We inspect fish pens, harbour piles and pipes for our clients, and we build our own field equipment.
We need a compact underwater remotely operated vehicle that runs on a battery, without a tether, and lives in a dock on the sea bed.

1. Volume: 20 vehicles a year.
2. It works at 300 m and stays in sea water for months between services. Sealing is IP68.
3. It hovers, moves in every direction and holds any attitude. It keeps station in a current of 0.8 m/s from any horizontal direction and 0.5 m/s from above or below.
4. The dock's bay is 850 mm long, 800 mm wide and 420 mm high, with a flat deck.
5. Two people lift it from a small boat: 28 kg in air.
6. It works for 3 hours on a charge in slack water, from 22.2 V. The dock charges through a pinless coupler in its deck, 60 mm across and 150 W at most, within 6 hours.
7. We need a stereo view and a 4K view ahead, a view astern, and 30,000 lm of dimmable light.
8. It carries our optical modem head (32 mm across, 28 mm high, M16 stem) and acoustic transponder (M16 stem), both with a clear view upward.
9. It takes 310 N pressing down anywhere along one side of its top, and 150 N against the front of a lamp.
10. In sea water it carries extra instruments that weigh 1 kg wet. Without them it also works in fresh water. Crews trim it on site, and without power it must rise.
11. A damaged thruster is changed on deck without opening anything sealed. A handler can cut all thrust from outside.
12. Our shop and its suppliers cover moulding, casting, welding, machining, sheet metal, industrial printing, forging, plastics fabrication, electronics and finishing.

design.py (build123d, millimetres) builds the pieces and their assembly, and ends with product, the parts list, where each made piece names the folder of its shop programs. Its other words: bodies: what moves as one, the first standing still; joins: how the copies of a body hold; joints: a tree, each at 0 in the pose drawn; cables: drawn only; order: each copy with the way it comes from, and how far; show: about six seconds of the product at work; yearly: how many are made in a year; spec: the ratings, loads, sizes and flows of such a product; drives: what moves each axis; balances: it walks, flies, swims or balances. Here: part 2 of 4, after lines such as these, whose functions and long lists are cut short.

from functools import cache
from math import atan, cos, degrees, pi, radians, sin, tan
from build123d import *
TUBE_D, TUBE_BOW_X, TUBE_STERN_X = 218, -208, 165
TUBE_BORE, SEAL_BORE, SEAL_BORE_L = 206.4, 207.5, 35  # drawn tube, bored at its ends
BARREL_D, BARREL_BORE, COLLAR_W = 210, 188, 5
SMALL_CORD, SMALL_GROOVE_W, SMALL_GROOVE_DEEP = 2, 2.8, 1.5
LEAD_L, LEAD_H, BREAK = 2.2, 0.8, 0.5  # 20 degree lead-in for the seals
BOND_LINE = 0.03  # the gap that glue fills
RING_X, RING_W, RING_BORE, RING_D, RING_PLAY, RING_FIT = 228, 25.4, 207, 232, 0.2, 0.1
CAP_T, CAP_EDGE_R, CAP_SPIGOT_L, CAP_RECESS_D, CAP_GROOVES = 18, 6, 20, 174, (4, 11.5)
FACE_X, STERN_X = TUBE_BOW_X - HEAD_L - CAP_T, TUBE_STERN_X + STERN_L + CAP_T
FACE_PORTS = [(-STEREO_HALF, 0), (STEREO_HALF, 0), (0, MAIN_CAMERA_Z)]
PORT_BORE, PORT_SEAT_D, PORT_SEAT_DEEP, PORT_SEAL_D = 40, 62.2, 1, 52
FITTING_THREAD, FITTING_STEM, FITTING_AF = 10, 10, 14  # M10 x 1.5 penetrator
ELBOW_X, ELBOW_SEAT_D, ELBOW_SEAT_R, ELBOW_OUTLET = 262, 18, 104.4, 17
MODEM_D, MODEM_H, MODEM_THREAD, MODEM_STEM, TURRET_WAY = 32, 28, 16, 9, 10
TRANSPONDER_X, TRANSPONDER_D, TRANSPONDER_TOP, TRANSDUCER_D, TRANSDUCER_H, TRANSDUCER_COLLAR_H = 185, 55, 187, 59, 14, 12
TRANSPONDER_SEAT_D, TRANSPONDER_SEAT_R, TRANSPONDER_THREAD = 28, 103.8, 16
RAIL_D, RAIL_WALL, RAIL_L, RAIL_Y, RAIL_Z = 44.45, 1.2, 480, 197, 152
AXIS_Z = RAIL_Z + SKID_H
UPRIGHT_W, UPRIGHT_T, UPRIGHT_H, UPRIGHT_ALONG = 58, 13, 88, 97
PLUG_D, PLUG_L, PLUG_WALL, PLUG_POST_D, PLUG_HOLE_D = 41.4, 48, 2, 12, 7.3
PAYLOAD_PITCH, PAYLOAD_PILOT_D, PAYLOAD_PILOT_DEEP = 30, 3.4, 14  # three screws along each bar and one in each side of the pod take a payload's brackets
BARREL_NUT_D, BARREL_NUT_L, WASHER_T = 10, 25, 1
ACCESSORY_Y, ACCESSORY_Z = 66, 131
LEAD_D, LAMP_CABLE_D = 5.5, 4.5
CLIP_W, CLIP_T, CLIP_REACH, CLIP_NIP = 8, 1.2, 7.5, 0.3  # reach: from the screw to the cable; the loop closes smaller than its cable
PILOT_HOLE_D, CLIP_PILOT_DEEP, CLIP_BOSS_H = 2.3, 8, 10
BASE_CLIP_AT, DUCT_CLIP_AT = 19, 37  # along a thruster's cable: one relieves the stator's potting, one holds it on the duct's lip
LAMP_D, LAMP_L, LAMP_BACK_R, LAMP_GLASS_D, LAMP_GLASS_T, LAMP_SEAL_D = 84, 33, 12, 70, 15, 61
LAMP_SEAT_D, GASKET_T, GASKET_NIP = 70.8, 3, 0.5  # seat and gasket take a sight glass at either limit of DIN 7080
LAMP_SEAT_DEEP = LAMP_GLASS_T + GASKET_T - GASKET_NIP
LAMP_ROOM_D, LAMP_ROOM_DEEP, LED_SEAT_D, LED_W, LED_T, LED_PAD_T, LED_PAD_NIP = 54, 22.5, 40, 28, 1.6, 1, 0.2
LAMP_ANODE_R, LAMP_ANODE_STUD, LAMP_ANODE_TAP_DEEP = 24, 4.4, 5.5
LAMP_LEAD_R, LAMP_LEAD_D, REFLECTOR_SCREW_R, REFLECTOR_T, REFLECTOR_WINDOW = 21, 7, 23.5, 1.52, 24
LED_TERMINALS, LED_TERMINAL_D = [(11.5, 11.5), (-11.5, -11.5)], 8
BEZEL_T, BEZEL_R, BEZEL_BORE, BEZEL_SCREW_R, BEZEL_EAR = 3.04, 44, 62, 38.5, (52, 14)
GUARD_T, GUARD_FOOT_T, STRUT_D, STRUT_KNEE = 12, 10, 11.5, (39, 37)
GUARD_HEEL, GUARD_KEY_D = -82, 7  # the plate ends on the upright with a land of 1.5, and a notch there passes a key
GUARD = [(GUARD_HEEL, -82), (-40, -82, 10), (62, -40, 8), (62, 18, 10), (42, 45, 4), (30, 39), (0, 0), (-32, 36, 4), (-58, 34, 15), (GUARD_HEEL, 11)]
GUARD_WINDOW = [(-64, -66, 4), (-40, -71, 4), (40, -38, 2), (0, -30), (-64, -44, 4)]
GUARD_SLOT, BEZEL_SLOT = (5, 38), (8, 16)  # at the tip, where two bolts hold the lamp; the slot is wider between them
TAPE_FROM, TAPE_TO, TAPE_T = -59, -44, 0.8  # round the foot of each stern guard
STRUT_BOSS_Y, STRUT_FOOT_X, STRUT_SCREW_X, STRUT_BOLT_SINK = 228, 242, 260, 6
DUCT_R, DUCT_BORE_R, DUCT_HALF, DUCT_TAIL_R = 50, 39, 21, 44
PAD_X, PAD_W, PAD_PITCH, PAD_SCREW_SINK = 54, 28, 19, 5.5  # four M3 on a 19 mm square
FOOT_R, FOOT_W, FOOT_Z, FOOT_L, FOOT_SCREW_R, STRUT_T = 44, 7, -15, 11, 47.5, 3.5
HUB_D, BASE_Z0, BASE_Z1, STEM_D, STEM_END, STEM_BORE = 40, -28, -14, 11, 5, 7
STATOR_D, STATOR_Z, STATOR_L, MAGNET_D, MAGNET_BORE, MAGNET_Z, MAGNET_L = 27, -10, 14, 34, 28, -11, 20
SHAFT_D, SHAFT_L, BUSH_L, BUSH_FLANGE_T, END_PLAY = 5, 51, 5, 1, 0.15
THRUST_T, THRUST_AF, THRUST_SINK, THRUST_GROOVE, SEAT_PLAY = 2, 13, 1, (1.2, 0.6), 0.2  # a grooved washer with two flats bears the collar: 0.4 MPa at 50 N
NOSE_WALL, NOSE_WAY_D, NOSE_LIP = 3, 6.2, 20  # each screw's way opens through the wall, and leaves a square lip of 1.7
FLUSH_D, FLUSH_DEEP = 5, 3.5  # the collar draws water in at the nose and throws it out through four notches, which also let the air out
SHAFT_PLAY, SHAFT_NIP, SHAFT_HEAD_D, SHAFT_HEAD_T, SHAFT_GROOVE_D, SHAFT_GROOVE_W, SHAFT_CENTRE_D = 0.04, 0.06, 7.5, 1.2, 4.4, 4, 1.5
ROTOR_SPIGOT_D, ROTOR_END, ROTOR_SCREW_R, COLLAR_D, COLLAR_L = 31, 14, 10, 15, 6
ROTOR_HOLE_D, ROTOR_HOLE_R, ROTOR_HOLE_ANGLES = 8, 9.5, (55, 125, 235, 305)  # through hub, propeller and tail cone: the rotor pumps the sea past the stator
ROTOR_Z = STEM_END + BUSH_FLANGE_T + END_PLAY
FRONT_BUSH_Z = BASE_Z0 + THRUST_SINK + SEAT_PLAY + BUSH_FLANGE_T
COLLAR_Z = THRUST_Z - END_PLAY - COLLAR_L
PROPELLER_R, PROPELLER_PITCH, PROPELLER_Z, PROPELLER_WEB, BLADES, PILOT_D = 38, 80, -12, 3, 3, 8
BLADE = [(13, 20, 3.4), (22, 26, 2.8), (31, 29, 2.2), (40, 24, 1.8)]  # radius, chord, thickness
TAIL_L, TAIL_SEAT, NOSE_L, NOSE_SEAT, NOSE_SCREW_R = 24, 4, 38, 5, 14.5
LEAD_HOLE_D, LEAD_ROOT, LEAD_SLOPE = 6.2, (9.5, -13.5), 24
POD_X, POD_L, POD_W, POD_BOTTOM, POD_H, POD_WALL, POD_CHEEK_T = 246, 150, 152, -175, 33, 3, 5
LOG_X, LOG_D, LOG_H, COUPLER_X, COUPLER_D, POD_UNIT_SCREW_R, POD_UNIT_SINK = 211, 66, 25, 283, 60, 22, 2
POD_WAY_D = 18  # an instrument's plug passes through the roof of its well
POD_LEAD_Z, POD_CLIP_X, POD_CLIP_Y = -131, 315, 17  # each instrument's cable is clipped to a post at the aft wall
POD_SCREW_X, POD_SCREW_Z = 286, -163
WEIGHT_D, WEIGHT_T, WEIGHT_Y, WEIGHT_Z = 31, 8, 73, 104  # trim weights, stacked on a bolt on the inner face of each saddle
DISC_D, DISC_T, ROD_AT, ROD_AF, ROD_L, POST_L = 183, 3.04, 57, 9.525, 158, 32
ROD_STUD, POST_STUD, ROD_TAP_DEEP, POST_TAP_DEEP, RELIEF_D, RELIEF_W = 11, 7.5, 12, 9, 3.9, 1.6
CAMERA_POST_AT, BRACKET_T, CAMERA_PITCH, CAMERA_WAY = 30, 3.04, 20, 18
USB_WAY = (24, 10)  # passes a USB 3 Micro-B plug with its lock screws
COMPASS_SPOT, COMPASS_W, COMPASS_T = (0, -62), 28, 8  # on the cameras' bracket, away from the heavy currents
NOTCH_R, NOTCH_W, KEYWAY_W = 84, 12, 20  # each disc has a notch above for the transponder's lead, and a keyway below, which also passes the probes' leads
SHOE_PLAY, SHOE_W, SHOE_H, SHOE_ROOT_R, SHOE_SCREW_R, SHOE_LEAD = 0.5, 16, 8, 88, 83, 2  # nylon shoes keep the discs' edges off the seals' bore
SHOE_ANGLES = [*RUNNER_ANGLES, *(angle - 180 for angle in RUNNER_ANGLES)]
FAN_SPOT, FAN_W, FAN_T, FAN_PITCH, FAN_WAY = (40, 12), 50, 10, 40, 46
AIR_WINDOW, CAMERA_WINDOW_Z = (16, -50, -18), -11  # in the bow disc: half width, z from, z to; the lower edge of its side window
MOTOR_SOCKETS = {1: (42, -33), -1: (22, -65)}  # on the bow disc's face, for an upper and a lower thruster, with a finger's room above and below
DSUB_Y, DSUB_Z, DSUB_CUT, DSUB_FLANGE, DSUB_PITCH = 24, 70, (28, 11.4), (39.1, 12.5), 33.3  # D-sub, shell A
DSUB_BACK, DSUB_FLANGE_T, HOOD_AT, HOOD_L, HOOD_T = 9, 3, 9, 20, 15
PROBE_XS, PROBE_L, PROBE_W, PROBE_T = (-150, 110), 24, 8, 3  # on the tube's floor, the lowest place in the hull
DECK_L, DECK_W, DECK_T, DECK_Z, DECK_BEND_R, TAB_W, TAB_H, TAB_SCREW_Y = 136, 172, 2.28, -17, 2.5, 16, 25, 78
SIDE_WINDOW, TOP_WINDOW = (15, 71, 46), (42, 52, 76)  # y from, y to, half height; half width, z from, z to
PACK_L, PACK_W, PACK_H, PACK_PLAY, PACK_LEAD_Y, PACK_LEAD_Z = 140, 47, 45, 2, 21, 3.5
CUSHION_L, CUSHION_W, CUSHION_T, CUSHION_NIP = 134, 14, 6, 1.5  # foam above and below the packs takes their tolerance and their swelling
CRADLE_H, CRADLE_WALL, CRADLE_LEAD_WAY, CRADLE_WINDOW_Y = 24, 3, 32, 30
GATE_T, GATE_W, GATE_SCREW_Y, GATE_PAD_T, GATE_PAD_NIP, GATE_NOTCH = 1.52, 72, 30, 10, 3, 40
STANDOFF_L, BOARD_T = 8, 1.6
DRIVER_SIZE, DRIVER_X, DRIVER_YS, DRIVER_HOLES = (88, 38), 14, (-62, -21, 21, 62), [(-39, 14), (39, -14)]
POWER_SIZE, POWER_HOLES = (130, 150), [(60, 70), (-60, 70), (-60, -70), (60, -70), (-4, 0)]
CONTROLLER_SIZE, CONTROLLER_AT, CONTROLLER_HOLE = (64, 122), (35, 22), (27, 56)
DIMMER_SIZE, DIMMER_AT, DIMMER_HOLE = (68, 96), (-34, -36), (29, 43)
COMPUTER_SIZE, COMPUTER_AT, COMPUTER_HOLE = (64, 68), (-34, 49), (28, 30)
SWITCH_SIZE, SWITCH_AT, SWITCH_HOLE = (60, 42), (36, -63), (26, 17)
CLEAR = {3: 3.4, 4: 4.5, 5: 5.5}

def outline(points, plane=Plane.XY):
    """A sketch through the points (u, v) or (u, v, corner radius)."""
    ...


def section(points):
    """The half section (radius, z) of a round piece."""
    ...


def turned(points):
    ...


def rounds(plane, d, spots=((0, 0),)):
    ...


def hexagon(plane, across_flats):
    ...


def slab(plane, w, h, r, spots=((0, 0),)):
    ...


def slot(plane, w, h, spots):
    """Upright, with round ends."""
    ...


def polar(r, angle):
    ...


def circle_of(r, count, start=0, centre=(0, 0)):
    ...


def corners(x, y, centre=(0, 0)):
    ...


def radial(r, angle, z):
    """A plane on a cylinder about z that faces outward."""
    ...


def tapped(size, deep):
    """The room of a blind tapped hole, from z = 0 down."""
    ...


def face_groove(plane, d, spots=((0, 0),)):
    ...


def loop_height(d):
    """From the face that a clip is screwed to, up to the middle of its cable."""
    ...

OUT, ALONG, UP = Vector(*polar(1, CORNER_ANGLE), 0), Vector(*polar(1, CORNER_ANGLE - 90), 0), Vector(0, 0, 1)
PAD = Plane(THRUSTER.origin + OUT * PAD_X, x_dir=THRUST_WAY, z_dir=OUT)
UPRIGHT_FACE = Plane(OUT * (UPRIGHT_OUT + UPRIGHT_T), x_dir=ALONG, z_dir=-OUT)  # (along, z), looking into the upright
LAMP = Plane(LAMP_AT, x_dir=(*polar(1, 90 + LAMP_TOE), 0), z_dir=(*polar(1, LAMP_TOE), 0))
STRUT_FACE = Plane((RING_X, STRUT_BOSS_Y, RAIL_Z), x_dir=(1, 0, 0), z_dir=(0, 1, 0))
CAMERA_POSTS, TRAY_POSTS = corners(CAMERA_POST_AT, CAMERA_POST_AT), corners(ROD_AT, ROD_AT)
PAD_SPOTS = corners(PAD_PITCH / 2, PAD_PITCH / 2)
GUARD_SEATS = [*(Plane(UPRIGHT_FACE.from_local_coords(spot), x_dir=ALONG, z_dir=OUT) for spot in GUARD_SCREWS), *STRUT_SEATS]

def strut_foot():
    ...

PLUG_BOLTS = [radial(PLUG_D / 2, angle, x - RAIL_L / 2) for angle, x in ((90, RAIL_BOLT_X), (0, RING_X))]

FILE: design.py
def make_rail_plug():
    """Lies in a rail's end, flush with z = 0, so that the two cross bolts clamp through solid posts."""
    r = PLUG_D / 2
    with BuildPart() as plug:
        for seat in PLUG_BOLTS:
            extrude(rounds(seat, PLUG_POST_D), amount=-PLUG_D)
        extrude(rounds(Plane.XY, PLUG_D - PLUG_WALL), amount=-PLUG_L, mode=Mode.INTERSECT)
        revolve(section([(r - PLUG_WALL, 0), (r, 0), (r, BREAK - PLUG_L), (r - BREAK, -PLUG_L), (r - PLUG_WALL, -PLUG_L)]), Axis.Z)
        for seat in PLUG_BOLTS:
            extrude(rounds(seat, PLUG_HOLE_D), amount=-PLUG_D, mode=Mode.SUBTRACT)
    return plug.part


# ================================================================ lamps
BEZEL_EARS, BEZEL_SCREWS = corners(*BEZEL_EAR), circle_of(BEZEL_SCREW_R, 6, 30)
OUTER_EARS, INNER_EARS, SLOT_SPOT = BEZEL_EARS[::3], BEZEL_EARS[1:3], [(BEZEL_EAR[0], 0)]
REFLECTOR_SCREWS, REFLECTOR_TAP_DEEP, BEZEL_TAP_DEEP = circle_of(REFLECTOR_SCREW_R, 2), 5.5, 8.5


@cache
def guard():
    """A hoop that carries a lamp: a plate on the upright, and a strut from its tip to the rail's knuckle."""
    seat = LAMP.offset(-BEZEL_T)
    knee = seat.from_local_coords((*STRUT_KNEE, -GUARD_T / 2))
    heel = STRUT_FACE.from_local_coords((STRUT_FOOT_X - RING_X, 0, GUARD_FOOT_T))
    with BuildPart(mode=Mode.PRIVATE) as hoop:
        extrude(outline(GUARD, seat), amount=-GUARD_T)
        extrude(outline(GUARD_WINDOW, seat), amount=-GUARD_T, mode=Mode.SUBTRACT)
        split(bisect_by=UPRIGHT_FACE, keep=Keep.BOTTOM)
        extrude(slab(UPRIGHT_FACE, UPRIGHT_W - 4, 50, 6, [(UPRIGHT_ALONG - 1, 26)]), amount=-GUARD_FOOT_T)
        extrude(strut_foot(), amount=GUARD_FOOT_T)
        way = (knee - heel).normalized()
        extrude(rounds(Plane(heel - way * 3, z_dir=way), STRUT_D), amount=(knee - heel).length + 3)
        extrude(rounds(seat, LAMP_D + 1), amount=-LAMP_L, mode=Mode.SUBTRACT)
        extrude(rounds(seat, 3.4, INNER_EARS), amount=-GUARD_T, mode=Mode.SUBTRACT)
        for size in (GUARD_SLOT, BEZEL_SLOT):
            extrude(slot(seat, *size, SLOT_SPOT), amount=-GUARD_T, mode=Mode.SUBTRACT)
        for foot in GUARD_SEATS:
            extrude(rounds(foot, CLEAR[4]), amount=GUARD_FOOT_T, mode=Mode.SUBTRACT)
            extrude(rounds(foot.offset(GUARD_FOOT_T), 8.2), amount=GUARD_T, mode=Mode.SUBTRACT)
        for centre in PAD_SPOTS:  # a key reaches the thruster's screws
            notch = Plane(PAD.offset(UPRIGHT_T).from_local_coords(centre), x_dir=UP, z_dir=OUT)
            extrude(slot(notch, GUARD_KEY_D, 2 * GUARD_KEY_D, [(0, GUARD_KEY_D / 2)]), amount=3 * GUARD_T, mode=Mode.SUBTRACT)
        extrude(rounds(STRUT_FACE, CLEAR[5]), amount=GUARD_FOOT_T, mode=Mode.SUBTRACT)
        extrude(rounds(STRUT_FACE.offset(GUARD_FOOT_T), 9.5), amount=-STRUT_BOLT_SINK, mode=Mode.SUBTRACT)
    return hoop.part


def make_right_lamp_guard():
    with BuildPart() as hoop:
        add(guard())
    return hoop.part


def make_left_lamp_guard():
    with BuildPart() as hoop:
        add(guard())
        mirror(about=Plane.XZ, mode=Mode.REPLACE)
    return hoop.part


LAMP_SEAT_R, LED_SEAT_Z = LAMP_SEAT_D / 2, LED_PAD_NIP - LAMP_ROOM_DEEP - LED_T - LED_PAD_T
LAMP_ANODE_SEAT = Location((0, -LAMP_ANODE_R, -LAMP_L), (180, 0, 0))


def lamp_bore():
    """From the rim at z = 0 down: glass seat, room, and the LED's seat."""
    return [(LAMP_SEAT_R + BREAK, 0), (LAMP_SEAT_R, -BREAK), (LAMP_SEAT_R, -LAMP_SEAT_DEEP), (LAMP_ROOM_D / 2, -LAMP_SEAT_DEEP), (LAMP_ROOM_D / 2, -LAMP_ROOM_DEEP),
            (LED_SEAT_D / 2, -LAMP_ROOM_DEEP), (LED_SEAT_D / 2, LED_SEAT_Z)]


def make_lamp_body():
    r = LAMP_D / 2
    with BuildPart() as body:
        revolve(section([*lamp_bore(), (0, LED_SEAT_Z), (0, -LAMP_L), (r, -LAMP_L, LAMP_BACK_R), (r, -BREAK), (r - BREAK, 0)]), Axis.Z)
        extrude(face_groove(Plane.XY.offset(-LAMP_SEAT_DEEP), LAMP_SEAL_D), amount=-SMALL_GROOVE_DEEP, mode=Mode.SUBTRACT)
        with Locations(*BEZEL_SCREWS):
            add(tapped(3, BEZEL_TAP_DEEP), mode=Mode.SUBTRACT)
        with Locations(*[(x, y, -LAMP_ROOM_DEEP) for x, y in REFLECTOR_SCREWS]):
            add(tapped(3, REFLECTOR_TAP_DEEP), mode=Mode.SUBTRACT)
        extrude(rounds(Plane.XY.offset(-LAMP_L), FITTING_THREAD, [(0, LAMP_LEAD_R)]), amount=LAMP_L - LAMP_ROOM_DEEP, mode=Mode.SUBTRACT)
        with Locations(LAMP_ANODE_SEAT):
            add(tapped(4, LAMP_ANODE_TAP_DEEP), mode=Mode.SUBTRACT)
    return body.part


BEZEL = [(62, 20, 6), (24, BEZEL_R, 30), (-24, BEZEL_R, 30), (-62, 20, 6), (-62, -20, 6), (-24, -BEZEL_R, 30), (24, -BEZEL_R, 30), (62, -20, 6)]


def make_lamp_bezel():
    with BuildPart() as bezel:
        extrude(outline(BEZEL), amount=BEZEL_T)
        for d, spots in ((BEZEL_BORE, [(0, 0)]), (CLEAR[3], BEZEL_SCREWS), (CLEAR[4], BEZEL_EARS)):
            extrude(rounds(Plane.XY, d, spots), amount=BEZEL_T, mode=Mode.SUBTRACT)
        extrude(slot(Plane.XY, *BEZEL_SLOT, SLOT_SPOT), amount=BEZEL_T, mode=Mode.SUBTRACT)
    return bezel.part


REFLECTOR_D = LAMP_ROOM_D - 0.6


def make_reflector():
    with BuildPart() as reflector:
        extrude(rounds(Plane.XY, REFLECTOR_D), amount=REFLECTOR_T)
        extrude(slab(Plane.XY, REFLECTOR_WINDOW, REFLECTOR_WINDOW, 2), amount=REFLECTOR_T, mode=Mode.SUBTRACT)
        extrude(rounds(Plane.XY, LED_TERMINAL_D, LED_TERMINALS), amount=REFLECTOR_T, mode=Mode.SUBTRACT)
        extrude(rounds(Plane.XY, CLEAR[3], REFLECTOR_SCREWS), amount=REFLECTOR_T, mode=Mode.SUBTRACT)
        extrude(rounds(Plane.XY, LAMP_LEAD_D, [(0, LAMP_LEAD_R)]), amount=REFLECTOR_T, mode=Mode.SUBTRACT)
    return reflector.part


# ================================================================ thruster
ARM_ANGLES, NOSE_SCREWS, ROTOR_SCREWS = (0, 90, 180, 270), circle_of(NOSE_SCREW_R, 2, 135), circle_of(ROTOR_SCREW_R, 2)
LEAD_ANGLE = 45  # the cable leaves the base between two arms
LEAD_START = Vector(*polar(LEAD_ROOT[0], LEAD_ANGLE), LEAD_ROOT[1])
LEAD_WAY = Vector(*polar(cos(radians(LEAD_SLOPE)), LEAD_ANGLE), -sin(radians(LEAD_SLOPE)))
LEAD_SIDE = Vector(*polar(1, LEAD_ANGLE + 90), 0)
BASE_TURNS = {1: 90, -1: 180}  # in a right and in a left corner, so that the cable leaves toward the saddle's arm
ROTOR_HOLES = [polar(ROTOR_HOLE_R, angle) for angle in ROTOR_HOLE_ANGLES]


def lead_clip(along, side, facing):
    """The seat of a clip on a thruster's cable, to one side of it; its screw comes from the tail (1) or the nose (-1)."""
    up = LEAD_WAY.cross(LEAD_SIDE) * facing
    return Plane(LEAD_START + LEAD_WAY * along + LEAD_SIDE * side * CLIP_REACH - up * loop_height(LEAD_D), x_dir=LEAD_SIDE * -side, z_dir=up)


BASE_CLIP = lead_clip(BASE_CLIP_AT, 1, 1)
DUCT_CLIPS = {hand: Plane(Rotation(0, 0, turn) * lead_clip(DUCT_CLIP_AT, hand, -1).location) for hand, turn in BASE_TURNS.items()}


def make_duct():
    pad = Plane.YZ.offset(PAD_X)
    with BuildPart() as duct:
        revolve(section([(DUCT_BORE_R, DUCT_HALF, 1.5), (DUCT_BORE_R, -DUCT_HALF, 6.5), (DUCT_R, -DUCT_HALF, 4), (DUCT_R, -4, 40), (DUCT_TAIL_R, DUCT_HALF, 2)]), Axis.Z)
        extrude(slab(pad, PAD_W, PAD_W, 4.5), amount=DUCT_BORE_R + 2 - PAD_X)
        extrude(rounds(pad, 4, PAD_SPOTS), amount=-6.5, mode=Mode.SUBTRACT)
        for angle in ARM_ANGLES:
            with Locations(Rotation(0, 0, angle) * Location((FOOT_R + 0.1, 0, FOOT_Z + FOOT_L / 2))):
                Box(10, FOOT_W + 0.4, 15, align=(Align.MAX, Align.CENTER, Align.MAX), mode=Mode.SUBTRACT)
            seat = radial(FOOT_SCREW_R, angle, FOOT_Z)
            extrude(rounds(seat, 3.1), amount=-5, mode=Mode.SUBTRACT)
            extrude(rounds(seat, 6.2), amount=8, mode=Mode.SUBTRACT)
        for seat in DUCT_CLIPS.values():
            extrude(rounds(seat, CLIP_W - 1), amount=-CLIP_BOSS_H)
            extrude(rounds(seat, PILOT_HOLE_D), amount=-CLIP_PILOT_DEEP, mode=Mode.SUBTRACT)
    return duct.part


def thrust_seat(plane, play=0):
    with BuildSketch(plane) as sketch:
        Circle(COLLAR_D / 2 + play)
        Rectangle(2 * COLLAR_D, THRUST_AF + 2 * play, mode=Mode.INTERSECT)
    return sketch.sketch


def make_motor_base():
    r = HUB_D / 2
    with BuildPart() as base:
        revolve(section([(0, BASE_Z0), (r, BASE_Z0), (r, BASE_Z1), (STEM_D / 2 + 1.5, BASE_Z1), (STEM_D / 2 + 1.5, STATOR_Z), (STEM_D / 2, STATOR_Z), (STEM_D / 2, STEM_END - BREAK), (STEM_D / 2 - BREAK, STEM_END), (0, STEM_END)]), Axis.Z)
        for angle in ARM_ANGLES:
            loft([slab(radial(r - 2, angle, (BASE_Z0 + BASE_Z1) / 2), BASE_Z1 - BASE_Z0 - 1, STRUT_T, 1.6), slab(radial(DUCT_BORE_R - 2, angle, FOOT_Z - 0.5), FOOT_L - 2, STRUT_T, 1.6)])
            extrude(slab(radial(FOOT_R, angle, FOOT_Z), FOOT_L, FOOT_W, 1), amount=DUCT_BORE_R - 2.5 - FOOT_R)
            extrude(rounds(radial(FOOT_R, angle, FOOT_Z), PILOT_HOLE_D), amount=-6.7, mode=Mode.SUBTRACT)
        front = Plane.XY.offset(BASE_Z0)
        # a horn for the cable's clip, cut back for the nose cone
        extrude(slab(BASE_CLIP, CLIP_W, 3 * CLIP_W, 3.5, [(0, -CLIP_W)]), amount=-CLIP_BOSS_H)
        extrude(rounds(BASE_CLIP, PILOT_HOLE_D), amount=-CLIP_PILOT_DEEP, mode=Mode.SUBTRACT)
        extrude(rounds(front, HUB_D + 2 * SEAT_PLAY), amount=-CLIP_BOSS_H, mode=Mode.SUBTRACT)
        # seats for the thrust washer and the two bushes
        extrude(thrust_seat(front, SEAT_PLAY), amount=THRUST_SINK, mode=Mode.SUBTRACT)
        extrude(rounds(front, STEM_D + 2 * SEAT_PLAY), amount=FRONT_BUSH_Z - BASE_Z0, mode=Mode.SUBTRACT)
        extrude(rounds(front, STEM_BORE), amount=STEM_END - BASE_Z0, mode=Mode.SUBTRACT)
        extrude(rounds(front, PILOT_HOLE_D, NOSE_SCREWS), amount=10, mode=Mode.SUBTRACT)
        # an open channel, so that the stator goes on with its cable and plug
        lead = Plane(LEAD_START, x_dir=LEAD_SIDE, z_dir=LEAD_WAY)
        extrude(slot(lead, LEAD_HOLE_D, 3 * LEAD_HOLE_D, [(0, LEAD_HOLE_D)]), amount=15, mode=Mode.SUBTRACT)
    return base.part


def make_nose_cone():
    """A flooded shell on a seat for its two screws."""
    r, back = HUB_D / 2, Plane.XY.offset(BASE_Z0)
    inside, seat, tip = r - NOSE_WALL, BASE_Z0 - NOSE_SEAT, BASE_Z0 - NOSE_L + NOSE_WALL
    with BuildPart() as nose:
        revolve(section([(0, BASE_Z0), (r, BASE_Z0), (r, BASE_Z0 - 16, 30), (r - 4, BASE_Z0 - NOSE_L, 13), (0, BASE_Z0 - NOSE_L)]), Axis.Z)
        revolve(section([(0, seat), (inside, seat), (inside, BASE_Z0 - 16, 30 - NOSE_WALL), (inside - 4, tip, 13 - NOSE_WALL), (0, tip)]), Axis.Z, mode=Mode.SUBTRACT)
        extrude(rounds(back, COLLAR_D + 4), amount=-NOSE_SEAT, mode=Mode.SUBTRACT)
        extrude(rounds(back, FLUSH_D), amount=-NOSE_L, mode=Mode.SUBTRACT)
        for plane in (Plane.XZ, Plane.YZ):
            extrude(slot(plane, FLUSH_D, 2 * FLUSH_DEEP, [(0, BASE_Z0)]), amount=HUB_D, both=True, mode=Mode.SUBTRACT)
        extrude(rounds(back, 3.1, NOSE_SCREWS), amount=-NOSE_SEAT, mode=Mode.SUBTRACT)
        extrude(rounds(back.offset(-NOSE_SEAT), NOSE_WAY_D, NOSE_SCREWS), amount=-NOSE_L, mode=Mode.SUBTRACT)
        for x, y in NOSE_SCREWS:
            lip = Plane((x, y, BASE_Z0 - NOSE_LIP), x_dir=(y, -x, 0), z_dir=UP)
            extrude(slot(lip, NOSE_WAY_D, 2 * NOSE_WAY_D, [(0, NOSE_WAY_D / 2)]), amount=-NOSE_L, mode=Mode.SUBTRACT)
    return nose.part


TAIL_Z = ROTOR_END + PROPELLER_WEB


def make_tail_cone():
    r, front = HUB_D / 2, Plane.XY.offset(TAIL_Z)
    with BuildPart() as tail:
        revolve(section([(0, TAIL_Z), (r, TAIL_Z), (r, TAIL_Z + 9, 16), (6, TAIL_Z + TAIL_L, 8), (0, TAIL_Z + TAIL_L)]), Axis.Z)
        extrude(rounds(front, PILOT_D - 0.3), amount=SHAFT_HEAD_T + 0.3 - PROPELLER_WEB)
        extrude(rounds(front, ROTOR_HOLE_D, ROTOR_HOLES), amount=TAIL_L, mode=Mode.SUBTRACT)
        extrude(rounds(front, CLEAR[3], ROTOR_SCREWS), amount=TAIL_SEAT, mode=Mode.SUBTRACT)
        extrude(rounds(front.offset(TAIL_SEAT), 6.2, ROTOR_SCREWS), amount=TAIL_L, mode=Mode.SUBTRACT)
    return tail.part


def blade_section(r, chord, thickness):
    """Alike both ways, since it runs ahead and astern; its edges keep a land."""
    with BuildSketch(Plane.YZ.offset(r)) as sketch:
        with Locations(Location((0, 1), degrees(atan(PROPELLER_PITCH / (2 * pi * r))))):
            Ellipse(0.55 * chord, thickness / 2)
            Rectangle(chord, 2 * thickness, mode=Mode.INTERSECT)
    return sketch.sketch


@cache
def propeller():
    front = Plane.XY.offset(PROPELLER_Z)
    with BuildPart(mode=Mode.PRIVATE) as blade:
        loft([blade_section(*row) for row in BLADE])
        revolve(outline([(PROPELLER_R, -DUCT_HALF), (DUCT_R, -DUCT_HALF), (DUCT_R, DUCT_HALF), (PROPELLER_R, DUCT_HALF)], Plane.XZ.rotated((0, 0, -45))), Axis.Z, 90, mode=Mode.SUBTRACT)
    with BuildPart(mode=Mode.PRIVATE) as screw:
        extrude(rounds(front, HUB_D), amount=TAIL_Z - PROPELLER_Z)
        with PolarLocations(0, BLADES, 60):
            add(blade.part)
        bore = MAGNET_D / 2 + 0.2
        revolve(section([(0, PROPELLER_Z), (bore + BREAK, PROPELLER_Z), (bore, PROPELLER_Z + 1), (bore, ROTOR_END), (PILOT_D / 2, ROTOR_END), (PILOT_D / 2, TAIL_Z), (0, TAIL_Z)]), Axis.Z, mode=Mode.SUBTRACT)
        for d, spots in ((CLEAR[3], ROTOR_SCREWS), (ROTOR_HOLE_D, ROTOR_HOLES)):
            extrude(rounds(Plane.XY.offset(ROTOR_END), d, spots), amount=PROPELLER_WEB, mode=Mode.SUBTRACT)
    return screw.part


def make_right_propeller():
    with BuildPart() as screw:
        add(propeller())
    return screw.part


def make_left_propeller():
    with BuildPart() as screw:
        add(propeller())
        mirror(about=Plane.XZ, mode=Mode.REPLACE)
    return screw.part


ROTOR_SHOULDER, ROTOR_SPIGOT_R = MAGNET_Z + MAGNET_L, ROTOR_SPIGOT_D / 2 - BOND_LINE


def make_rotor_hub():
    r, spigot = MAGNET_D / 2, ROTOR_SPIGOT_R
    with BuildPart() as hub:
        revolve(section([(SHAFT_D / 2, ROTOR_Z), (spigot - BREAK, ROTOR_Z), (spigot, ROTOR_Z + BREAK), (spigot, ROTOR_SHOULDER), (r, ROTOR_SHOULDER), (r, ROTOR_END - BREAK), (r - BREAK, ROTOR_END), (SHAFT_D / 2, ROTOR_END)]), Axis.Z)
        for d, spots in ((3, ROTOR_SCREWS), (ROTOR_HOLE_D, ROTOR_HOLES)):
            extrude(rounds(Plane.XY.offset(ROTOR_Z), d, spots), amount=ROTOR_END - ROTOR_Z, mode=Mode.SUBTRACT)
    return hub.part


SHAFT_TIP, SHAFT_SEAT_Z, SHAFT_GROOVE_Z = ROTOR_END - SHAFT_L, ROTOR_Z + 1.5, COLLAR_Z + (COLLAR_L - SHAFT_GROOVE_W) / 2
JOURNAL_R, SHAFT_SEAT_R = (SHAFT_D - SHAFT_PLAY) / 2, (SHAFT_D + SHAFT_NIP) / 2


def make_shaft():
    """Astern, its head pulls the hub and its groove holds the collar's screw; the seat under the head is knurled."""
    r, neck, head, groove = JOURNAL_R, SHAFT_GROOVE_D / 2, SHAFT_HEAD_D / 2, SHAFT_GROOVE_Z
    with BuildPart() as shaft:
        revolve(section([(0, SHAFT_TIP + SHAFT_CENTRE_D / 2), (SHAFT_CENTRE_D / 2, SHAFT_TIP), (r - 0.3, SHAFT_TIP), (r, SHAFT_TIP + 0.3), (r, groove), (neck, groove), (neck, groove + SHAFT_GROOVE_W), (r, groove + SHAFT_GROOVE_W),
                         (r, SHAFT_SEAT_Z - BREAK), (SHAFT_SEAT_R, SHAFT_SEAT_Z), (SHAFT_SEAT_R, ROTOR_END), (head, ROTOR_END), (head, ROTOR_END + SHAFT_HEAD_T), (0, ROTOR_END + SHAFT_HEAD_T)]), Axis.Z)
    return shaft.part


# ================================================================ belly pod
POD_UNITS = [(LOG_X, LOG_D), (COUPLER_X, COUPLER_D)]
POD_SEAT_Z, POD_CHEEK_X = POD_BOTTOM + LOG_H + POD_UNIT_SINK, RING_W / 2 + 0.1
POD_CLIPS = [Plane((POD_CLIP_X, side * POD_CLIP_Y, POD_LEAD_Z - loop_height(LEAD_D)), x_dir=(0, -side, 0), z_dir=UP) for side in (-1, 1)]
POD_SCREW_SEATS = [Plane((POD_SCREW_X, side * POD_W / 2, POD_SCREW_Z), z_dir=(0, side, 0)) for side in (-1, 1)]


def make_belly_pod():
    bottom = Plane((POD_X, 0, POD_BOTTOM))
    with BuildPart() as pod:
        extrude(slab(bottom, POD_L, POD_W, 10), amount=POD_H)
        fillet(pod.faces().sort_by(Axis.Z)[0].edges(), 4)
        extrude(slab(bottom.offset(POD_WALL), POD_L - 2 * POD_WALL, POD_W - 2 * POD_WALL, 7), amount=POD_H, mode=Mode.SUBTRACT)
        # cheeks that straddle the two stern saddles
        for side in (-1, 1):
            for hand in (-1, 1):
                cheek = [(hand * y, z, *r) for y, z, *r in ((40, POD_BOTTOM + 2), (POD_W / 2 - 2, POD_BOTTOM + 2), (POD_W / 2 - 2, 9 - ACCESSORY_Z, 8), (50, 9 - ACCESSORY_Z, 8), (40, POD_BOTTOM + POD_H))]
                extrude(outline(cheek, Plane.YZ.offset(RING_X + side * POD_CHEEK_X)), amount=side * POD_CHEEK_T)
        with Locations((RING_X, 0, POD_SEAT_Z - 7)):
            with GridLocations(1, POD_W, 1, 2):
                Box(2 * POD_CHEEK_X, 20, POD_H, align=(Align.CENTER, Align.CENTER, Align.MIN), mode=Mode.SUBTRACT)
        for seat in POD_CLIPS:
            extrude(rounds(seat, CLIP_W), amount=POD_BOTTOM + POD_WALL - 1 - seat.origin.Z)
            extrude(rounds(seat, PILOT_HOLE_D), amount=-CLIP_PILOT_DEEP, mode=Mode.SUBTRACT)
        for seat in POD_SCREW_SEATS:
            extrude(rounds(seat, CLIP_W + 1), amount=-PAYLOAD_PILOT_DEEP)
            extrude(rounds(seat, PAYLOAD_PILOT_D), amount=-PAYLOAD_PILOT_DEEP, mode=Mode.SUBTRACT)
        extrude(rounds(Plane.YZ.offset(RING_X), CLEAR[5], [(y, -ACCESSORY_Z) for y in (-ACCESSORY_Y, ACCESSORY_Y)]), amount=RING_W, both=True, mode=Mode.SUBTRACT)
        # a well for each instrument, open downward
        for x, d in POD_UNITS:
            extrude(rounds(Plane((x, 0, POD_BOTTOM + 1)), d + 2 * POD_WALL), amount=POD_SEAT_Z + POD_WALL - POD_BOTTOM - 1)
        for x, d in POD_UNITS:
            well = Plane((x, 0, POD_BOTTOM))
            extrude(rounds(well, d + 0.6), amount=POD_SEAT_Z - POD_BOTTOM, mode=Mode.SUBTRACT)
            extrude(rounds(well, CLEAR[3], circle_of(POD_UNIT_SCREW_R, 3, 30)), amount=POD_H, mode=Mode.SUBTRACT)
            extrude(rounds(well, POD_WAY_D), amount=POD_H, mode=Mode.SUBTRACT)
        extrude(rounds(bottom, 6, corners(POD_L / 2 - 14, POD_W / 2 - 14)), amount=POD_WALL, mode=Mode.SUBTRACT)  # drains
    return pod.part


def make_trim_weight():
    r, bore = WEIGHT_D / 2, CLEAR[5] / 2
    with BuildPart() as weight:
        revolve(section([(bore, 0), (r - BREAK, 0), (r, BREAK), (r, WEIGHT_T - BREAK), (r - BREAK, WEIGHT_T), (bore, WEIGHT_T)]), Axis.Z)
    return weight.part


# ================================================================ tray
def stud(length):
    """An M5 stud below z = 0, with its chamfer and relief."""
    return [(0, -length), (1.9, -length), (2.5, 0.6 - length), (2.5, -RELIEF_W), (RELIEF_D / 2, -RELIEF_W), (RELIEF_D / 2, 0)]


def spacer(length, stud_length):
    with BuildPart(mode=Mode.PRIVATE) as rod:
        extrude(hexagon(Plane.XY, ROD_AF), amount=length)
        revolve(section([*stud(stud_length), (0, 0)]), Axis.Z)
        with Locations((0, 0, length)):
            add(tapped(5, ROD_TAP_DEEP), mode=Mode.SUBTRACT)
    return rod.part


def make_tray_rod():
    with BuildPart() as rod:
        add(spacer(ROD_L, ROD_STUD))
    return rod.part


def make_post():
    with BuildPart() as post:
        add(spacer(POST_L, POST_STUD))
    return post.part


CAMERA_SCREWS = corners(CAMERA_PITCH / 2, CAMERA_PITCH / 2)[::2]
TAB_SCREWS = [(-TAB_SCREW_Y, 0), (TAB_SCREW_Y, 0)]

FAN_SCREWS, DSUB_SPOTS = corners(FAN_PITCH / 2, FAN_PITCH / 2), [(-DSUB_Y, DSUB_Z), (DSUB_Y, DSUB_Z)]
DSUB_SCREWS = [(-DSUB_PITCH / 2, 0), (DSUB_PITCH / 2, 0)]
MOTOR_SPOTS = [(side * y, z) for side in (-1, 1) for y, z in MOTOR_SOCKETS.values()]


def window(y0, y1, z0, z1):
    return outline([(y0, z0, 6), (y1, z0, 6), (y1, z1, 6), (y0, z1, 6)])


def top_window(side):
    half, near, far = TOP_WINDOW
    return window(-half, half, side * near, side * far)


def tray_plate(windows, holes):
    """A disc with its notch and keyway, a seat for each shoe, and holes for the rods and the deck."""
    flare = DISC_D / 2 - NOTCH_R
    notch = [(-NOTCH_W / 2, NOTCH_R, 3), (NOTCH_W / 2, NOTCH_R, 3), (NOTCH_W / 2 + flare, DISC_D / 2), (NOTCH_W / 2, DISC_D), (-NOTCH_W / 2, DISC_D), (-NOTCH_W / 2 - flare, DISC_D / 2)]
    keyway = slab(Plane.XY, KEYWAY_W, KEYWAY_W, 1.5, [(0, -NOTCH_R - KEYWAY_W / 2)])
    seats = [slab(Plane.XY.rotated((0, 0, angle)), SHOE_W, SHOE_W + 2 * SEAT_PLAY, 0.5, [(SHOE_ROOT_R + SHOE_W / 2, 0)]) for angle in SHOE_ANGLES]
    with BuildPart(mode=Mode.PRIVATE) as disc:
        extrude(rounds(Plane.XY, DISC_D), amount=DISC_T)
        for opening in (*windows, outline(notch), keyway, *seats):
            extrude(opening, amount=DISC_T, mode=Mode.SUBTRACT)
        for d, spots in (*holes, (CLEAR[3], [polar(SHOE_SCREW_R, angle) for angle in SHOE_ANGLES]), (CLEAR[4], TAB_SCREWS), (CLEAR[5], TRAY_POSTS)):
            extrude(rounds(Plane.XY, d, spots), amount=DISC_T, mode=Mode.SUBTRACT)
    return disc.part


def make_disc_shoe():
    """Lies on a disc's face at z = 0, and its lip fills a seat in the rim; z is the hull's axis. Its ends are bevelled to ride over the joints."""
    r, half, heel = BARREL_BORE / 2 - SHOE_PLAY, SHOE_W / 2, SHOE_SCREW_R - SHOE_W / 4
    with BuildPart() as shoe:
        extrude(outline([(heel, -2, 2), (SHOE_ROOT_R, -half), (r, -half), (r, half), (SHOE_ROOT_R, half), (heel, 2, 2)]), amount=SHOE_H)
        extrude(slab(Plane.XY, SHOE_W, SHOE_W, 1, [(SHOE_ROOT_R + half, 0)]), amount=-DISC_T)
        revolve(section([(0, -DISC_T), (r - SHOE_LEAD, -DISC_T), (r, SHOE_LEAD - DISC_T), (r, SHOE_H - SHOE_LEAD), (r - SHOE_LEAD, SHOE_H), (0, SHOE_H)]), Axis.Z, mode=Mode.INTERSECT)
        extrude(rounds(Plane.XY, PILOT_HOLE_D, [(SHOE_SCREW_R, 0)]), amount=SHOE_H, mode=Mode.SUBTRACT)
    return shoe.part


def make_tray_disc():
    near, far, half = SIDE_WINDOW
    windows = [window(-far, -near, -half, half), window(near, far, -half, half), top_window(1), top_window(-1)]
    with BuildPart() as disc:
        add(tray_plate(windows, [(CAMERA_WAY, [(0, 0)]), (CLEAR[3], CAMERA_SCREWS)]))
    return disc.part


def make_bow_disc():
    """Carries the fan, and the six sockets at which the hull's, the face's and the bow motors' leads come off the tray."""
    (near, far, half), (reach, low, high), sockets = SIDE_WINDOW, AIR_WINDOW, DSUB_SPOTS + MOTOR_SPOTS
    windows = [window(-far, -near, CAMERA_WINDOW_Z, half), window(-reach, reach, low, high),
               slab(Plane.XY, *DSUB_CUT, 2, sockets), slab(Plane.XY, DSUB_PITCH + CLEAR[3], CLEAR[3], 1.6, sockets)]
    with BuildPart() as disc:
        add(tray_plate(windows, [(FAN_WAY, [FAN_SPOT]), (CLEAR[3], corners(FAN_PITCH / 2, FAN_PITCH / 2, FAN_SPOT))]))
    return disc.part


BRACKET_SIDE = [(16, -78, 4), (16, -42, 4), (36, -42, 10), (74, -22, 10), (74, 22, 10), (24, 73, 10)]
BRACKET_UNITS = [*FACE_PORTS, COMPASS_SPOT]
BRACKET_SCREWS = [(x + u, y + v) for x, y in BRACKET_UNITS for u, v in CAMERA_SCREWS]
GROMMET_D = 12
BRACKET_HOLES = [(GROMMET_D, [(0, 0)]), (CLEAR[3], BRACKET_SCREWS), (CLEAR[5], CAMERA_POSTS)]


def make_camera_bracket():
    with BuildPart() as bracket:
        extrude(outline([*BRACKET_SIDE, *[(-x, y, r) for x, y, r in BRACKET_SIDE[::-1]]]), amount=BRACKET_T)
        extrude(slab(Plane.XY, *USB_WAY, 3, BRACKET_UNITS), amount=BRACKET_T, mode=Mode.SUBTRACT)
        for d, spots in BRACKET_HOLES:
            extrude(rounds(Plane.XY, d, spots), amount=BRACKET_T, mode=Mode.SUBTRACT)
    return bracket.part


DRIVER_POSTS = [(DRIVER_X + u, y - v) for y in DRIVER_YS for u, v in DRIVER_HOLES]  # the drivers hang face down
BOW_DECK_POSTS = [*corners(*CONTROLLER_HOLE, CONTROLLER_AT), *corners(*DIMMER_HOLE, DIMMER_AT), *corners(*COMPUTER_HOLE, COMPUTER_AT), *corners(*SWITCH_HOLE, SWITCH_AT)[1::2]]
STANDOFF_D, CLINCH_D = 4.2, 5.4


def deck(posts):
    """A plate with its top at z = 0, and a tab bent up at each corner."""
    end, inside = ROD_L / 2, DECK_BEND_R
    tab = [(DECK_L / 2, -DECK_T), (end, -DECK_T, inside + DECK_T), (end, TAB_H), (end - DECK_T, TAB_H), (end - DECK_T, 0, inside), (DECK_L / 2, 0)]
    with BuildPart(mode=Mode.PRIVATE) as plate:
        Box(DECK_L, DECK_W, DECK_T, align=(Align.CENTER, Align.CENTER, Align.MAX))
        for side in (-1, 1):
            for y in (-DECK_W / 2, DECK_W / 2 - TAB_W):
                extrude(outline([(side * x, *rest) for x, *rest in tab], Plane.XZ.offset(-y)), amount=-TAB_W)
        extrude(rounds(Plane.YZ, CLINCH_D, [(y, -DECK_Z) for y, _ in TAB_SCREWS]), amount=end, both=True, mode=Mode.SUBTRACT)
        extrude(rounds(Plane.XY, STANDOFF_D, [*DRIVER_POSTS, *posts]), amount=-DECK_T, mode=Mode.SUBTRACT)
    return plate.part


def make_stern_deck():
    with BuildPart() as plate:
        add(deck(POWER_HOLES))
    return plate.part


def make_bow_deck():
    with BuildPart() as plate:
        add(deck(BOW_DECK_POSTS))
    return plate.part


PACK_SPOTS = [(k * PACK_W, side * PACK_H / 2) for k in (-1, 0, 1) for side in (-1, 1)]
STACK_X, STACK_Y, CRADLE_FLOOR = 1.5 * PACK_W, PACK_H + CUSHION_T - CUSHION_NIP, (ROD_L - PACK_L) / 2 - PACK_PLAY
GATE_X, GATE_SCREW_Z = STACK_X + GATE_PAD_T - GATE_PAD_NIP, CRADLE_FLOOR / 2
GATE_SCREWS = corners(ROD_L / 2 - GATE_SCREW_Z, GATE_SCREW_Y)


def make_battery_cradle():
    """Takes one end of the stack. It is open toward +x, where the packs slide out between the rods with their plugs in the floor's channel."""
    back, half, mouth = -STACK_X - CRADLE_WALL, STACK_Y + CRADLE_WALL, GATE_W / 2
    with BuildPart() as cradle:
        extrude(outline([(back, -half, 3), (CUSHION_L / 2, -half), (GATE_X, -mouth), (GATE_X, mouth), (CUSHION_L / 2, half), (back, half, 3)]), amount=CRADLE_H)
        extrude(rounds(Plane.XY, 19, TRAY_POSTS), amount=CRADLE_H)
        extrude(rounds(Plane.XY, 11.5, TRAY_POSTS), amount=CRADLE_H, mode=Mode.SUBTRACT)
        extrude(slab(Plane.XY.offset(CRADLE_FLOOR), 4 * STACK_X, 2 * STACK_Y, 3, [(STACK_X, 0)]), amount=CRADLE_H, mode=Mode.SUBTRACT)
        extrude(slab(Plane.XY, 4 * STACK_X, CRADLE_LEAD_WAY, 6, [(STACK_X + 10, 0)]), amount=CRADLE_FLOOR, mode=Mode.SUBTRACT)
        extrude(slab(Plane.XY, PACK_W - 6, 20, 4, [(x, side * CRADLE_WINDOW_Y) for x, _ in PACK_SPOTS[::2] for side in (-1, 1)]), amount=CRADLE_FLOOR, mode=Mode.SUBTRACT)
        extrude(rounds(Plane.YZ.offset(GATE_X), 4, [(y, GATE_SCREW_Z) for y in (-GATE_SCREW_Y, GATE_SCREW_Y)]), amount=-6.5, mode=Mode.SUBTRACT)
    return cradle.part


def make_battery_gate():
    with BuildPart() as gate:
        extrude(slab(Plane.XY, ROD_L - BREAK, GATE_W, 4), amount=GATE_T)
        extrude(slab(Plane.XY, GATE_NOTCH, GATE_NOTCH, 6, [(-ROD_L / 2, 0), (ROD_L / 2, 0)]), amount=GATE_T, mode=Mode.SUBTRACT)  # clear of the decks' screws
        extrude(rounds(Plane.XY, CLEAR[3], GATE_SCREWS), amount=GATE_T, mode=Mode.SUBTRACT)
    return gate.part


def board(size, holes):
    with BuildPart(mode=Mode.PRIVATE) as blank:
        extrude(slab(Plane.XY, *size, 2), amount=BOARD_T)
        extrude(rounds(Plane.XY, 3.2, holes), amount=BOARD_T, mode=Mode.SUBTRACT)
    return blank.part


def make_motor_driver():
    with BuildPart() as blank:
        add(board(DRIVER_SIZE, DRIVER_HOLES))
    return blank.part


def make_power_board():
    with BuildPart() as blank:
        add(board(POWER_SIZE, POWER_HOLES))
    return blank.part


def make_controller_board():
    with BuildPart() as blank:
        add(board(CONTROLLER_SIZE, corners(*CONTROLLER_HOLE)))
    return blank.part


def make_lamp_driver():
    with BuildPart() as blank:
        add(board(DIMMER_SIZE, corners(*DIMMER_HOLE)))
    return blank.part


# ================================================================ bought parts
def sleeve(outside, bore, z0, z1):
    return turned([(bore / 2, z0), (outside / 2, z0), (outside / 2, z1), (bore / 2, z1)])


def screw(d, length, head, key):
    """head: its half section from the shank outward and up to the top."""
    top = head[-1][1]
    with BuildPart(mode=Mode.PRIVATE) as part:
        revolve(section([(0, -length), (0.38 * d, -length), (d / 2, 0.12 * d - length), *head, (0, top)]), Axis.Z)
        extrude(hexagon(Plane.XY.offset(top), key), amount=-0.4 * d, mode=Mode.SUBTRACT)
    return part.part


def cap_screw(d, length):
    r = {3: 2.75, 4: 3.5, 5: 4.25}[d]
    return screw(d, length, [(d / 2, 0), (r, 0), (r, 0.9 * d), (r - 0.1 * d, d)], {3: 2.5, 4: 3, 5: 4}[d])


def button_screw(d, length):
    r, h = 0.95 * d, 0.55 * d
    return screw(d, length, [(d / 2, 0), (r, 0), (r, 0.15 * h), (0.88 * r, 0.45 * h), (0.48 * r, h)], {3: 2, 4: 2.5, 5: 3}[d])


def countersunk_screw(d, length):
    return screw(d, length, [(d / 2, -0.62 * d), (1.12 * d, 0)], 2.5)


def set_screw(d, length):
    return screw(d, length, [(d / 2, 0)], 1.5)


def tapping_screw(d, length):
    r, h = 0.95 * d, 0.83 * d
    with BuildPart(mode=Mode.PRIVATE) as part:
        revolve(section([(0, -length), (0.1 * d, -length), (d / 2, 0.8 * d - length), (d / 2, 0), (r, 0), (r, 0.58 * h), (0.65 * r, h), (0, h)]), Axis.Z)
        for w, depth in ((d, 0.2 * d), (0.2 * d, d)):
            extrude(slab(Plane.XY.offset(h), w, depth, 0.1), amount=-h / 2, mode=Mode.SUBTRACT)
    return part.part


def hexagon_bolt(length):
    with BuildPart(mode=Mode.PRIVATE) as bolt:
        extrude(hexagon(Plane.XY, 8), amount=3.5)
        revolve(section([(0, -length), (1.9, -length), (2.5, 0.6 - length), (2.5, 0), (0, 0)]), Axis.Z)
    return bolt.part


def plain_nut(d, across_flats, h):
    with BuildPart(mode=Mode.PRIVATE) as nut:
        extrude(hexagon(Plane.XY, across_flats), amount=h)
        extrude(rounds(Plane.XY, d), amount=h, mode=Mode.SUBTRACT)
    return nut.part


def lock_nut(d):
    across_flats, body, h = {4: (7, 3.2, 5), 5: (8, 4.7, 6.2)}[d]
    with BuildPart(mode=Mode.PRIVATE) as nut:
        add(plain_nut(d, across_flats, body))
        add(sleeve(0.9 * across_flats, d, body, h))
    return nut.part


def barrel_nut():
    """Its thread runs along x."""
    with BuildPart(mode=Mode.PRIVATE) as nut:
        extrude(rounds(Plane.XY, BARREL_NUT_D), amount=BARREL_NUT_L / 2, both=True)
        extrude(rounds(Plane.YZ, 5), amount=BARREL_NUT_D, both=True, mode=Mode.SUBTRACT)
        extrude(slab(Plane.XY.offset(BARREL_NUT_L / 2), BARREL_NUT_D + 2, 1.2, 0.1), amount=-1.5, mode=Mode.SUBTRACT)
    return nut.part


def o_ring(bore, cord):
    with BuildPart(mode=Mode.PRIVATE) as ring:
        Torus((bore + cord) / 2, cord / 2)
    return ring.part


def grooved_pin(d, length):
    """Drawn over the ridges of its grooves, as they lie in the hole."""
    r = d / 2 + 0.03
    return turned([(0, 0), (0.4 * d, 0), (r, 0.1 * d), (r, length - 0.1 * d), (0.4 * d, length), (0, length)])


def fitting(top, bore=0):
    """An M10 hull fitting that seals on its own O-ring: stem, hexagon, and the half section of what stands on it."""
    with BuildPart(mode=Mode.PRIVATE) as part:
        extrude(rounds(Plane.XY, FITTING_THREAD), amount=-FITTING_STEM)
        extrude(hexagon(Plane.XY, FITTING_AF), amount=5)
        revolve(section([(0, 5), *top, (0, top[-1][1])]), Axis.Z)
        if bore:
            extrude(rounds(Plane.XY.offset(-FITTING_STEM), bore), amount=FITTING_STEM + top[-1][1], mode=Mode.SUBTRACT)
    return part.part


PENETRATOR_H, CONNECTOR_H, ELBOW_STUB = 18, 32, 12


def elbow_connector():
    outlet = Plane((0, 0, ELBOW_OUTLET), z_dir=(-1, 0, 0))
    with BuildPart(mode=Mode.PRIVATE) as elbow:
        add(fitting([(6.5, 5), (6.5, 21.5), (5, 23)]))
        extrude(rounds(outlet, 10), amount=ELBOW_STUB)
        extrude(rounds(outlet, LEAD_HOLE_D), amount=ELBOW_STUB, mode=Mode.SUBTRACT)
        extrude(rounds(Plane.XY.offset(-FITTING_STEM), LEAD_HOLE_D - 1), amount=FITTING_STEM + ELBOW_OUTLET + 1, mode=Mode.SUBTRACT)
    return elbow.part


def grommet():
    r = GROMMET_D / 2
    return turned([(r - 2.5, -1.5), (r, -1.5), (r + 0.6, 0), (r, 0), (r, BRACKET_T), (r + 1, BRACKET_T), (r + 1, BRACKET_T + 1.5), (r - 2.5, BRACKET_T + 1.5)])


def flanged_bush():
    bore, outside, end = SHAFT_D / 2 + 0.01, STEM_BORE / 2 + 0.025, BUSH_FLANGE_T - BUSH_L
    return turned([(bore, end), (outside, end), (outside, 0), (STEM_D / 2, 0), (STEM_D / 2, BUSH_FLANGE_T), (bore, BUSH_FLANGE_T)])


def thrust_washer():
    """Its running face lies on z = 0, with four grooves that feed it water."""
    (width, deep), face = THRUST_GROOVE, Plane.XY.rotated((0, 0, 45))
    with BuildPart(mode=Mode.PRIVATE) as washer:
        extrude(thrust_seat(Plane.XY), amount=THRUST_T)
        extrude(rounds(Plane.XY, SHAFT_D + 0.3), amount=THRUST_T, mode=Mode.SUBTRACT)
        for size in ((width, 2 * COLLAR_D), (2 * COLLAR_D, width)):
            extrude(slab(face, *size, 0.1), amount=deep, mode=Mode.SUBTRACT)
    return washer.part


def cable_clip(d):
    """Screwed shut on z = 0; its cable runs along y."""
    middle = loop_height(d)
    with BuildPart(mode=Mode.PRIVATE) as clip:
        extrude(slab(Plane.XY, CLIP_REACH + CLIP_W / 2, CLIP_W, 0.5, [(CLIP_REACH / 2 - CLIP_W / 4, 0)]), amount=2 * CLIP_T)
        extrude(rounds(Plane.XZ, 2 * middle, [(CLIP_REACH, middle + 0.05)]), amount=CLIP_W / 2, both=True)
        extrude(rounds(Plane.XZ, d - CLIP_NIP, [(CLIP_REACH, middle)]), amount=CLIP_W, both=True, mode=Mode.SUBTRACT)
        extrude(rounds(Plane.XY, 3.2), amount=2 * CLIP_T, mode=Mode.SUBTRACT)
    return clip.part


def shaft_collar():
    with BuildPart(mode=Mode.PRIVATE) as collar:
        add(sleeve(COLLAR_D, SHAFT_D, 0, COLLAR_L))
        extrude(rounds(radial(COLLAR_D / 2, 0, COLLAR_L / 2), 3), amount=-COLLAR_D / 2, mode=Mode.SUBTRACT)
    return collar.part


def stator():
    """Nine wound teeth under a skin of epoxy."""
    with BuildPart(mode=Mode.PRIVATE) as core:
        add(sleeve(STATOR_D, STEM_D + 0.2, STATOR_Z, STATOR_Z + STATOR_L))
        extrude(rounds(Plane.XY.offset(STATOR_Z), 1.6, circle_of(STATOR_D / 2, 9, 20)), amount=STATOR_L, mode=Mode.SUBTRACT)
    return core.part


def magnet_ring():
    with BuildPart(mode=Mode.PRIVATE) as ring:
        add(sleeve(MAGNET_D, ROTOR_SPIGOT_D, MAGNET_Z, ROTOR_SHOULDER))
        with BuildSketch(Plane.XY.offset(STATOR_Z)):
            Circle(MAGNET_D / 2 - 1)
            Circle(MAGNET_BORE / 2, mode=Mode.SUBTRACT)
            with PolarLocations(MAGNET_BORE / 2, 12):
                Rectangle(2.4, 1.2, mode=Mode.SUBTRACT)
        extrude(amount=STATOR_L)
    return ring.part


def camera(width, length, lens, pad):
    front = POST_L + pad + CAP_T - PORT_SEAT_DEEP - 0.5  # at the centre of the dome
    with BuildPart(mode=Mode.PRIVATE) as body:
        extrude(slab(Plane.XY, width, width, 2), amount=length)
        revolve(section([(0, length), (lens / 2, length), (lens / 2, front - 0.5), (lens / 2 - 3, front - 0.5), (0, front)]), Axis.Z)
        extrude(rounds(Plane.XY, 3, CAMERA_SCREWS), amount=7, mode=Mode.SUBTRACT)
    return body.part


def compass():
    with BuildPart(mode=Mode.PRIVATE) as body:
        extrude(slab(Plane.XY, COMPASS_W, COMPASS_W, 2), amount=COMPASS_T)
        extrude(rounds(Plane.XY, 3, CAMERA_SCREWS), amount=7, mode=Mode.SUBTRACT)
    return body.part


def fan(width, pitch):
    r = width / 2
    with BuildPart(mode=Mode.PRIVATE) as unit:
        extrude(slab(Plane.XY, width, width, 4), amount=FAN_T)
        extrude(rounds(Plane.XY, width - 3), amount=FAN_T, mode=Mode.SUBTRACT)
        extrude(rounds(Plane.XY, r), amount=FAN_T - 0.5)
        for w, h in ((width - 1, 2), (2, width - 1)):
            extrude(slab(Plane.XY, w, h, 0.5), amount=1.5)
        with Locations(*[Rotation(0, 0, 360 * k / 7) * Location((0.65 * r, 0, 0.6 * FAN_T), (40, 0, 0)) for k in range(7)]):
            Box(0.45 * r, 8, 0.8)
        extrude(rounds(Plane.XY, 3, corners(pitch / 2, pitch / 2)), amount=FAN_T, mode=Mode.SUBTRACT)
    return unit.part


def tray_socket():
    """Its flange lies on z = 0, with a riveted nut at each end."""
    with BuildPart(mode=Mode.PRIVATE) as socket:
        extrude(slab(Plane.XY, *DSUB_FLANGE, 1), amount=DSUB_FLANGE_T)
        extrude(slab(Plane.XY, DSUB_CUT[0] - 1, DSUB_CUT[1] - 1, 2), amount=-DSUB_BACK)
        extrude(rounds(Plane.XY, 3, DSUB_SCREWS), amount=DSUB_FLANGE_T, mode=Mode.SUBTRACT)
    return socket.part


def harness_plug():
    with BuildPart(mode=Mode.PRIVATE) as hood:
        extrude(slab(Plane.XY.offset(DSUB_FLANGE_T), 26, 9, 2.5), amount=HOOD_AT - DSUB_FLANGE_T)
        extrude(slab(Plane.XY.offset(HOOD_AT), DSUB_FLANGE[0], HOOD_T, 2), amount=HOOD_L)
    return hood.part


def leak_probe():
    """A soft pad that takes the curve of the tube's floor; z is the hull's axis."""
    r = TUBE_BORE / 2
    with BuildPart(mode=Mode.PRIVATE) as pad:
        extrude(slab(Plane.XZ.offset(r), PROBE_W, PROBE_L, 2), amount=-PROBE_T)
        Cylinder(r - BOND_LINE, 2 * PROBE_L, mode=Mode.INTERSECT)
    return pad.part


def guard_tape():
    """Wound round the lower limb of a guard; z = 0 is the middle of its plate."""
    (x0, y0, _), (x1, y1, _), bottom = *GUARD_WINDOW[:2], GUARD[0][1]
    with BuildPart(mode=Mode.PRIVATE) as tape:
        for t, mode in ((TAPE_T, Mode.ADD), (0, Mode.SUBTRACT)):
            top = [(x, y0 + (y1 - y0) * (x - x0) / (x1 - x0) + t) for x in (TAPE_TO, TAPE_FROM)]
            extrude(outline([(TAPE_FROM, bottom - t), (TAPE_TO, bottom - t), *top]), amount=GUARD_T / 2 + t, both=True, mode=mode)
    return tape.part


def anode(d, h, thread_d, stud_length):
    return turned([(0, -stud_length), (thread_d / 2, -stud_length), (thread_d / 2, 0), (d / 2, 0), (0.45 * d, h, 0.15 * d), (0, h)])


def pod_unit(d, beams):
    """A potted instrument that hangs below z = 0 by three tapped holes."""
    with BuildPart(mode=Mode.PRIVATE) as unit:
        revolve(section([(0, 0), (d / 2, 0), (d / 2, -LOG_H, 2), (0, -LOG_H)]), Axis.Z)
        extrude(rounds(Plane.XY, 3, circle_of(POD_UNIT_SCREW_R, 3, 30)), amount=-7, mode=Mode.SUBTRACT)
        extrude(rounds(Plane.XY.offset(-LOG_H), *beams), amount=1, mode=Mode.SUBTRACT)
    return unit.part


def block(w, h, r, height):
    with BuildPart(mode=Mode.PRIVATE) as part:
        extrude(slab(Plane.XY, w, h, r), amount=height)
    return part.part


UNIT_H = 12


def vision_computer():
    w, h = COMPUTER_SIZE
    with BuildPart(mode=Mode.PRIVATE) as unit:
        add(board(COMPUTER_SIZE, corners(*COMPUTER_HOLE)))
        extrude(slab(Plane.XY, w - 2, h - 18, 1), amount=UNIT_H)
        extrude(slab(Plane.XY, 2, h - 20, 0.5, [(5 * k - 22, 0) for k in range(8)]), amount=UNIT_H + 14)
        with Locations((-4.5, 0, UNIT_H + 14)):
            add(fan(40, 32))
    return unit.part


def network_switch():
    w, h = SWITCH_SIZE
    with BuildPart(mode=Mode.PRIVATE) as unit:
        add(board(SWITCH_SIZE, corners(*SWITCH_HOLE)[1::2]))
        extrude(slab(Plane.XY, w - 16, h - 6, 1), amount=UNIT_H)
    return unit.part


def optical_modem():
    r = MODEM_D / 2
    with BuildPart(mode=Mode.PRIVATE) as head:
        revolve(section([(0, -MODEM_STEM), (MODEM_THREAD / 2, -MODEM_STEM), (MODEM_THREAD / 2, 0), (r, 0), (r, 5), (0, 5)]), Axis.Z)
        extrude(hexagon(Plane.XY, MODEM_D - 8), amount=MODEM_H)
        for angle in range(30, 360, 60):
            extrude(rounds(radial(r - 4, angle, 0), 7, [(11, 0), (22, 0)]), amount=2.5)
    return head.part


def transponder():
    r, stem, top = TRANSPONDER_D / 2, TRANSPONDER_THREAD / 2, TRANSPONDER_TOP - TRANSPONDER_SEAT_R - TRANSDUCER_H
    return turned([(0, -9), (stem, -9), (stem, 0), (13, 0), (13, 7), (r, 7, 2), (r, top - TRANSDUCER_COLLAR_H), (TRANSDUCER_D / 2, top - TRANSDUCER_COLLAR_H + 1), (TRANSDUCER_D / 2, top), (0, top)])


def transducer():
    return turned([(0, 0), (TRANSDUCER_D / 2, 0), (TRANSDUCER_D / 2, TRANSDUCER_H, 4), (0, TRANSDUCER_H)])


# ================================================================ where everything goes
HULL, FLIP = Location((0, 0, AXIS_Z), (0, 0, 90)), Rotation(180, 0, 0)


def flipped(v, signs):
    return Vector(*(a * b for a, b in zip(v, signs)))


def mirrored(plane, signs):
    """The place of a plane of the aft, starboard, upper corner in another corner."""
    return HULL * Plane(flipped(plane.origin, signs), x_dir=flipped(plane.x_dir, signs), z_dir=flipped(plane.z_dir, signs)).location


def facing(end, x):
    """On the hull's axis, looking out of the bow (-1) or the stern (1), with y up."""
    return HULL * Plane((x, 0, 0), x_dir=(0, end, 0), z_dir=(end, 0, 0)).location


def spread(places, spots, z=0):
    return [place * Pos(x, y, z) for place in places for x, y in spots]


CORNERS = [(x, y, z) for x in (-1, 1) for y in (-1, 1) for z in (1, -1)]
LAMP_CORNERS = CORNERS[::2]
HANDS = [x * y * z for x, y, z in CORNERS]
RIGHT_CORNERS, LEFT_CORNERS = ([c for c, hand in zip(CORNERS, HANDS) if hand == side] for side in (1, -1))


def half_turn(signs):
    """The half turn that takes a right piece, or its mirror image about y = 0, into that corner."""
    x, _, z = signs
    return HULL * {(1, 1): Rotation(0, 0, 0), (-1, 1): Rotation(0, 0, 180), (1, -1): Rotation(180, 0, 0), (-1, -1): Rotation(0, 180, 0)}[x, z]


def rail_end(signs):
    x, y, z = signs
    return facing(x, x * RAIL_L / 2) * Pos(x * y * RAIL_Y, z * RAIL_Z, 0)


# hull
TUBE_AT, HEAD_AT, STERN_AT = facing(1, TUBE_BOW_X), facing(-1, TUBE_BOW_X), facing(1, TUBE_STERN_X)
FACE_AT, CAP_AT = facing(-1, FACE_X + CAP_T), facing(1, STERN_X - CAP_T)
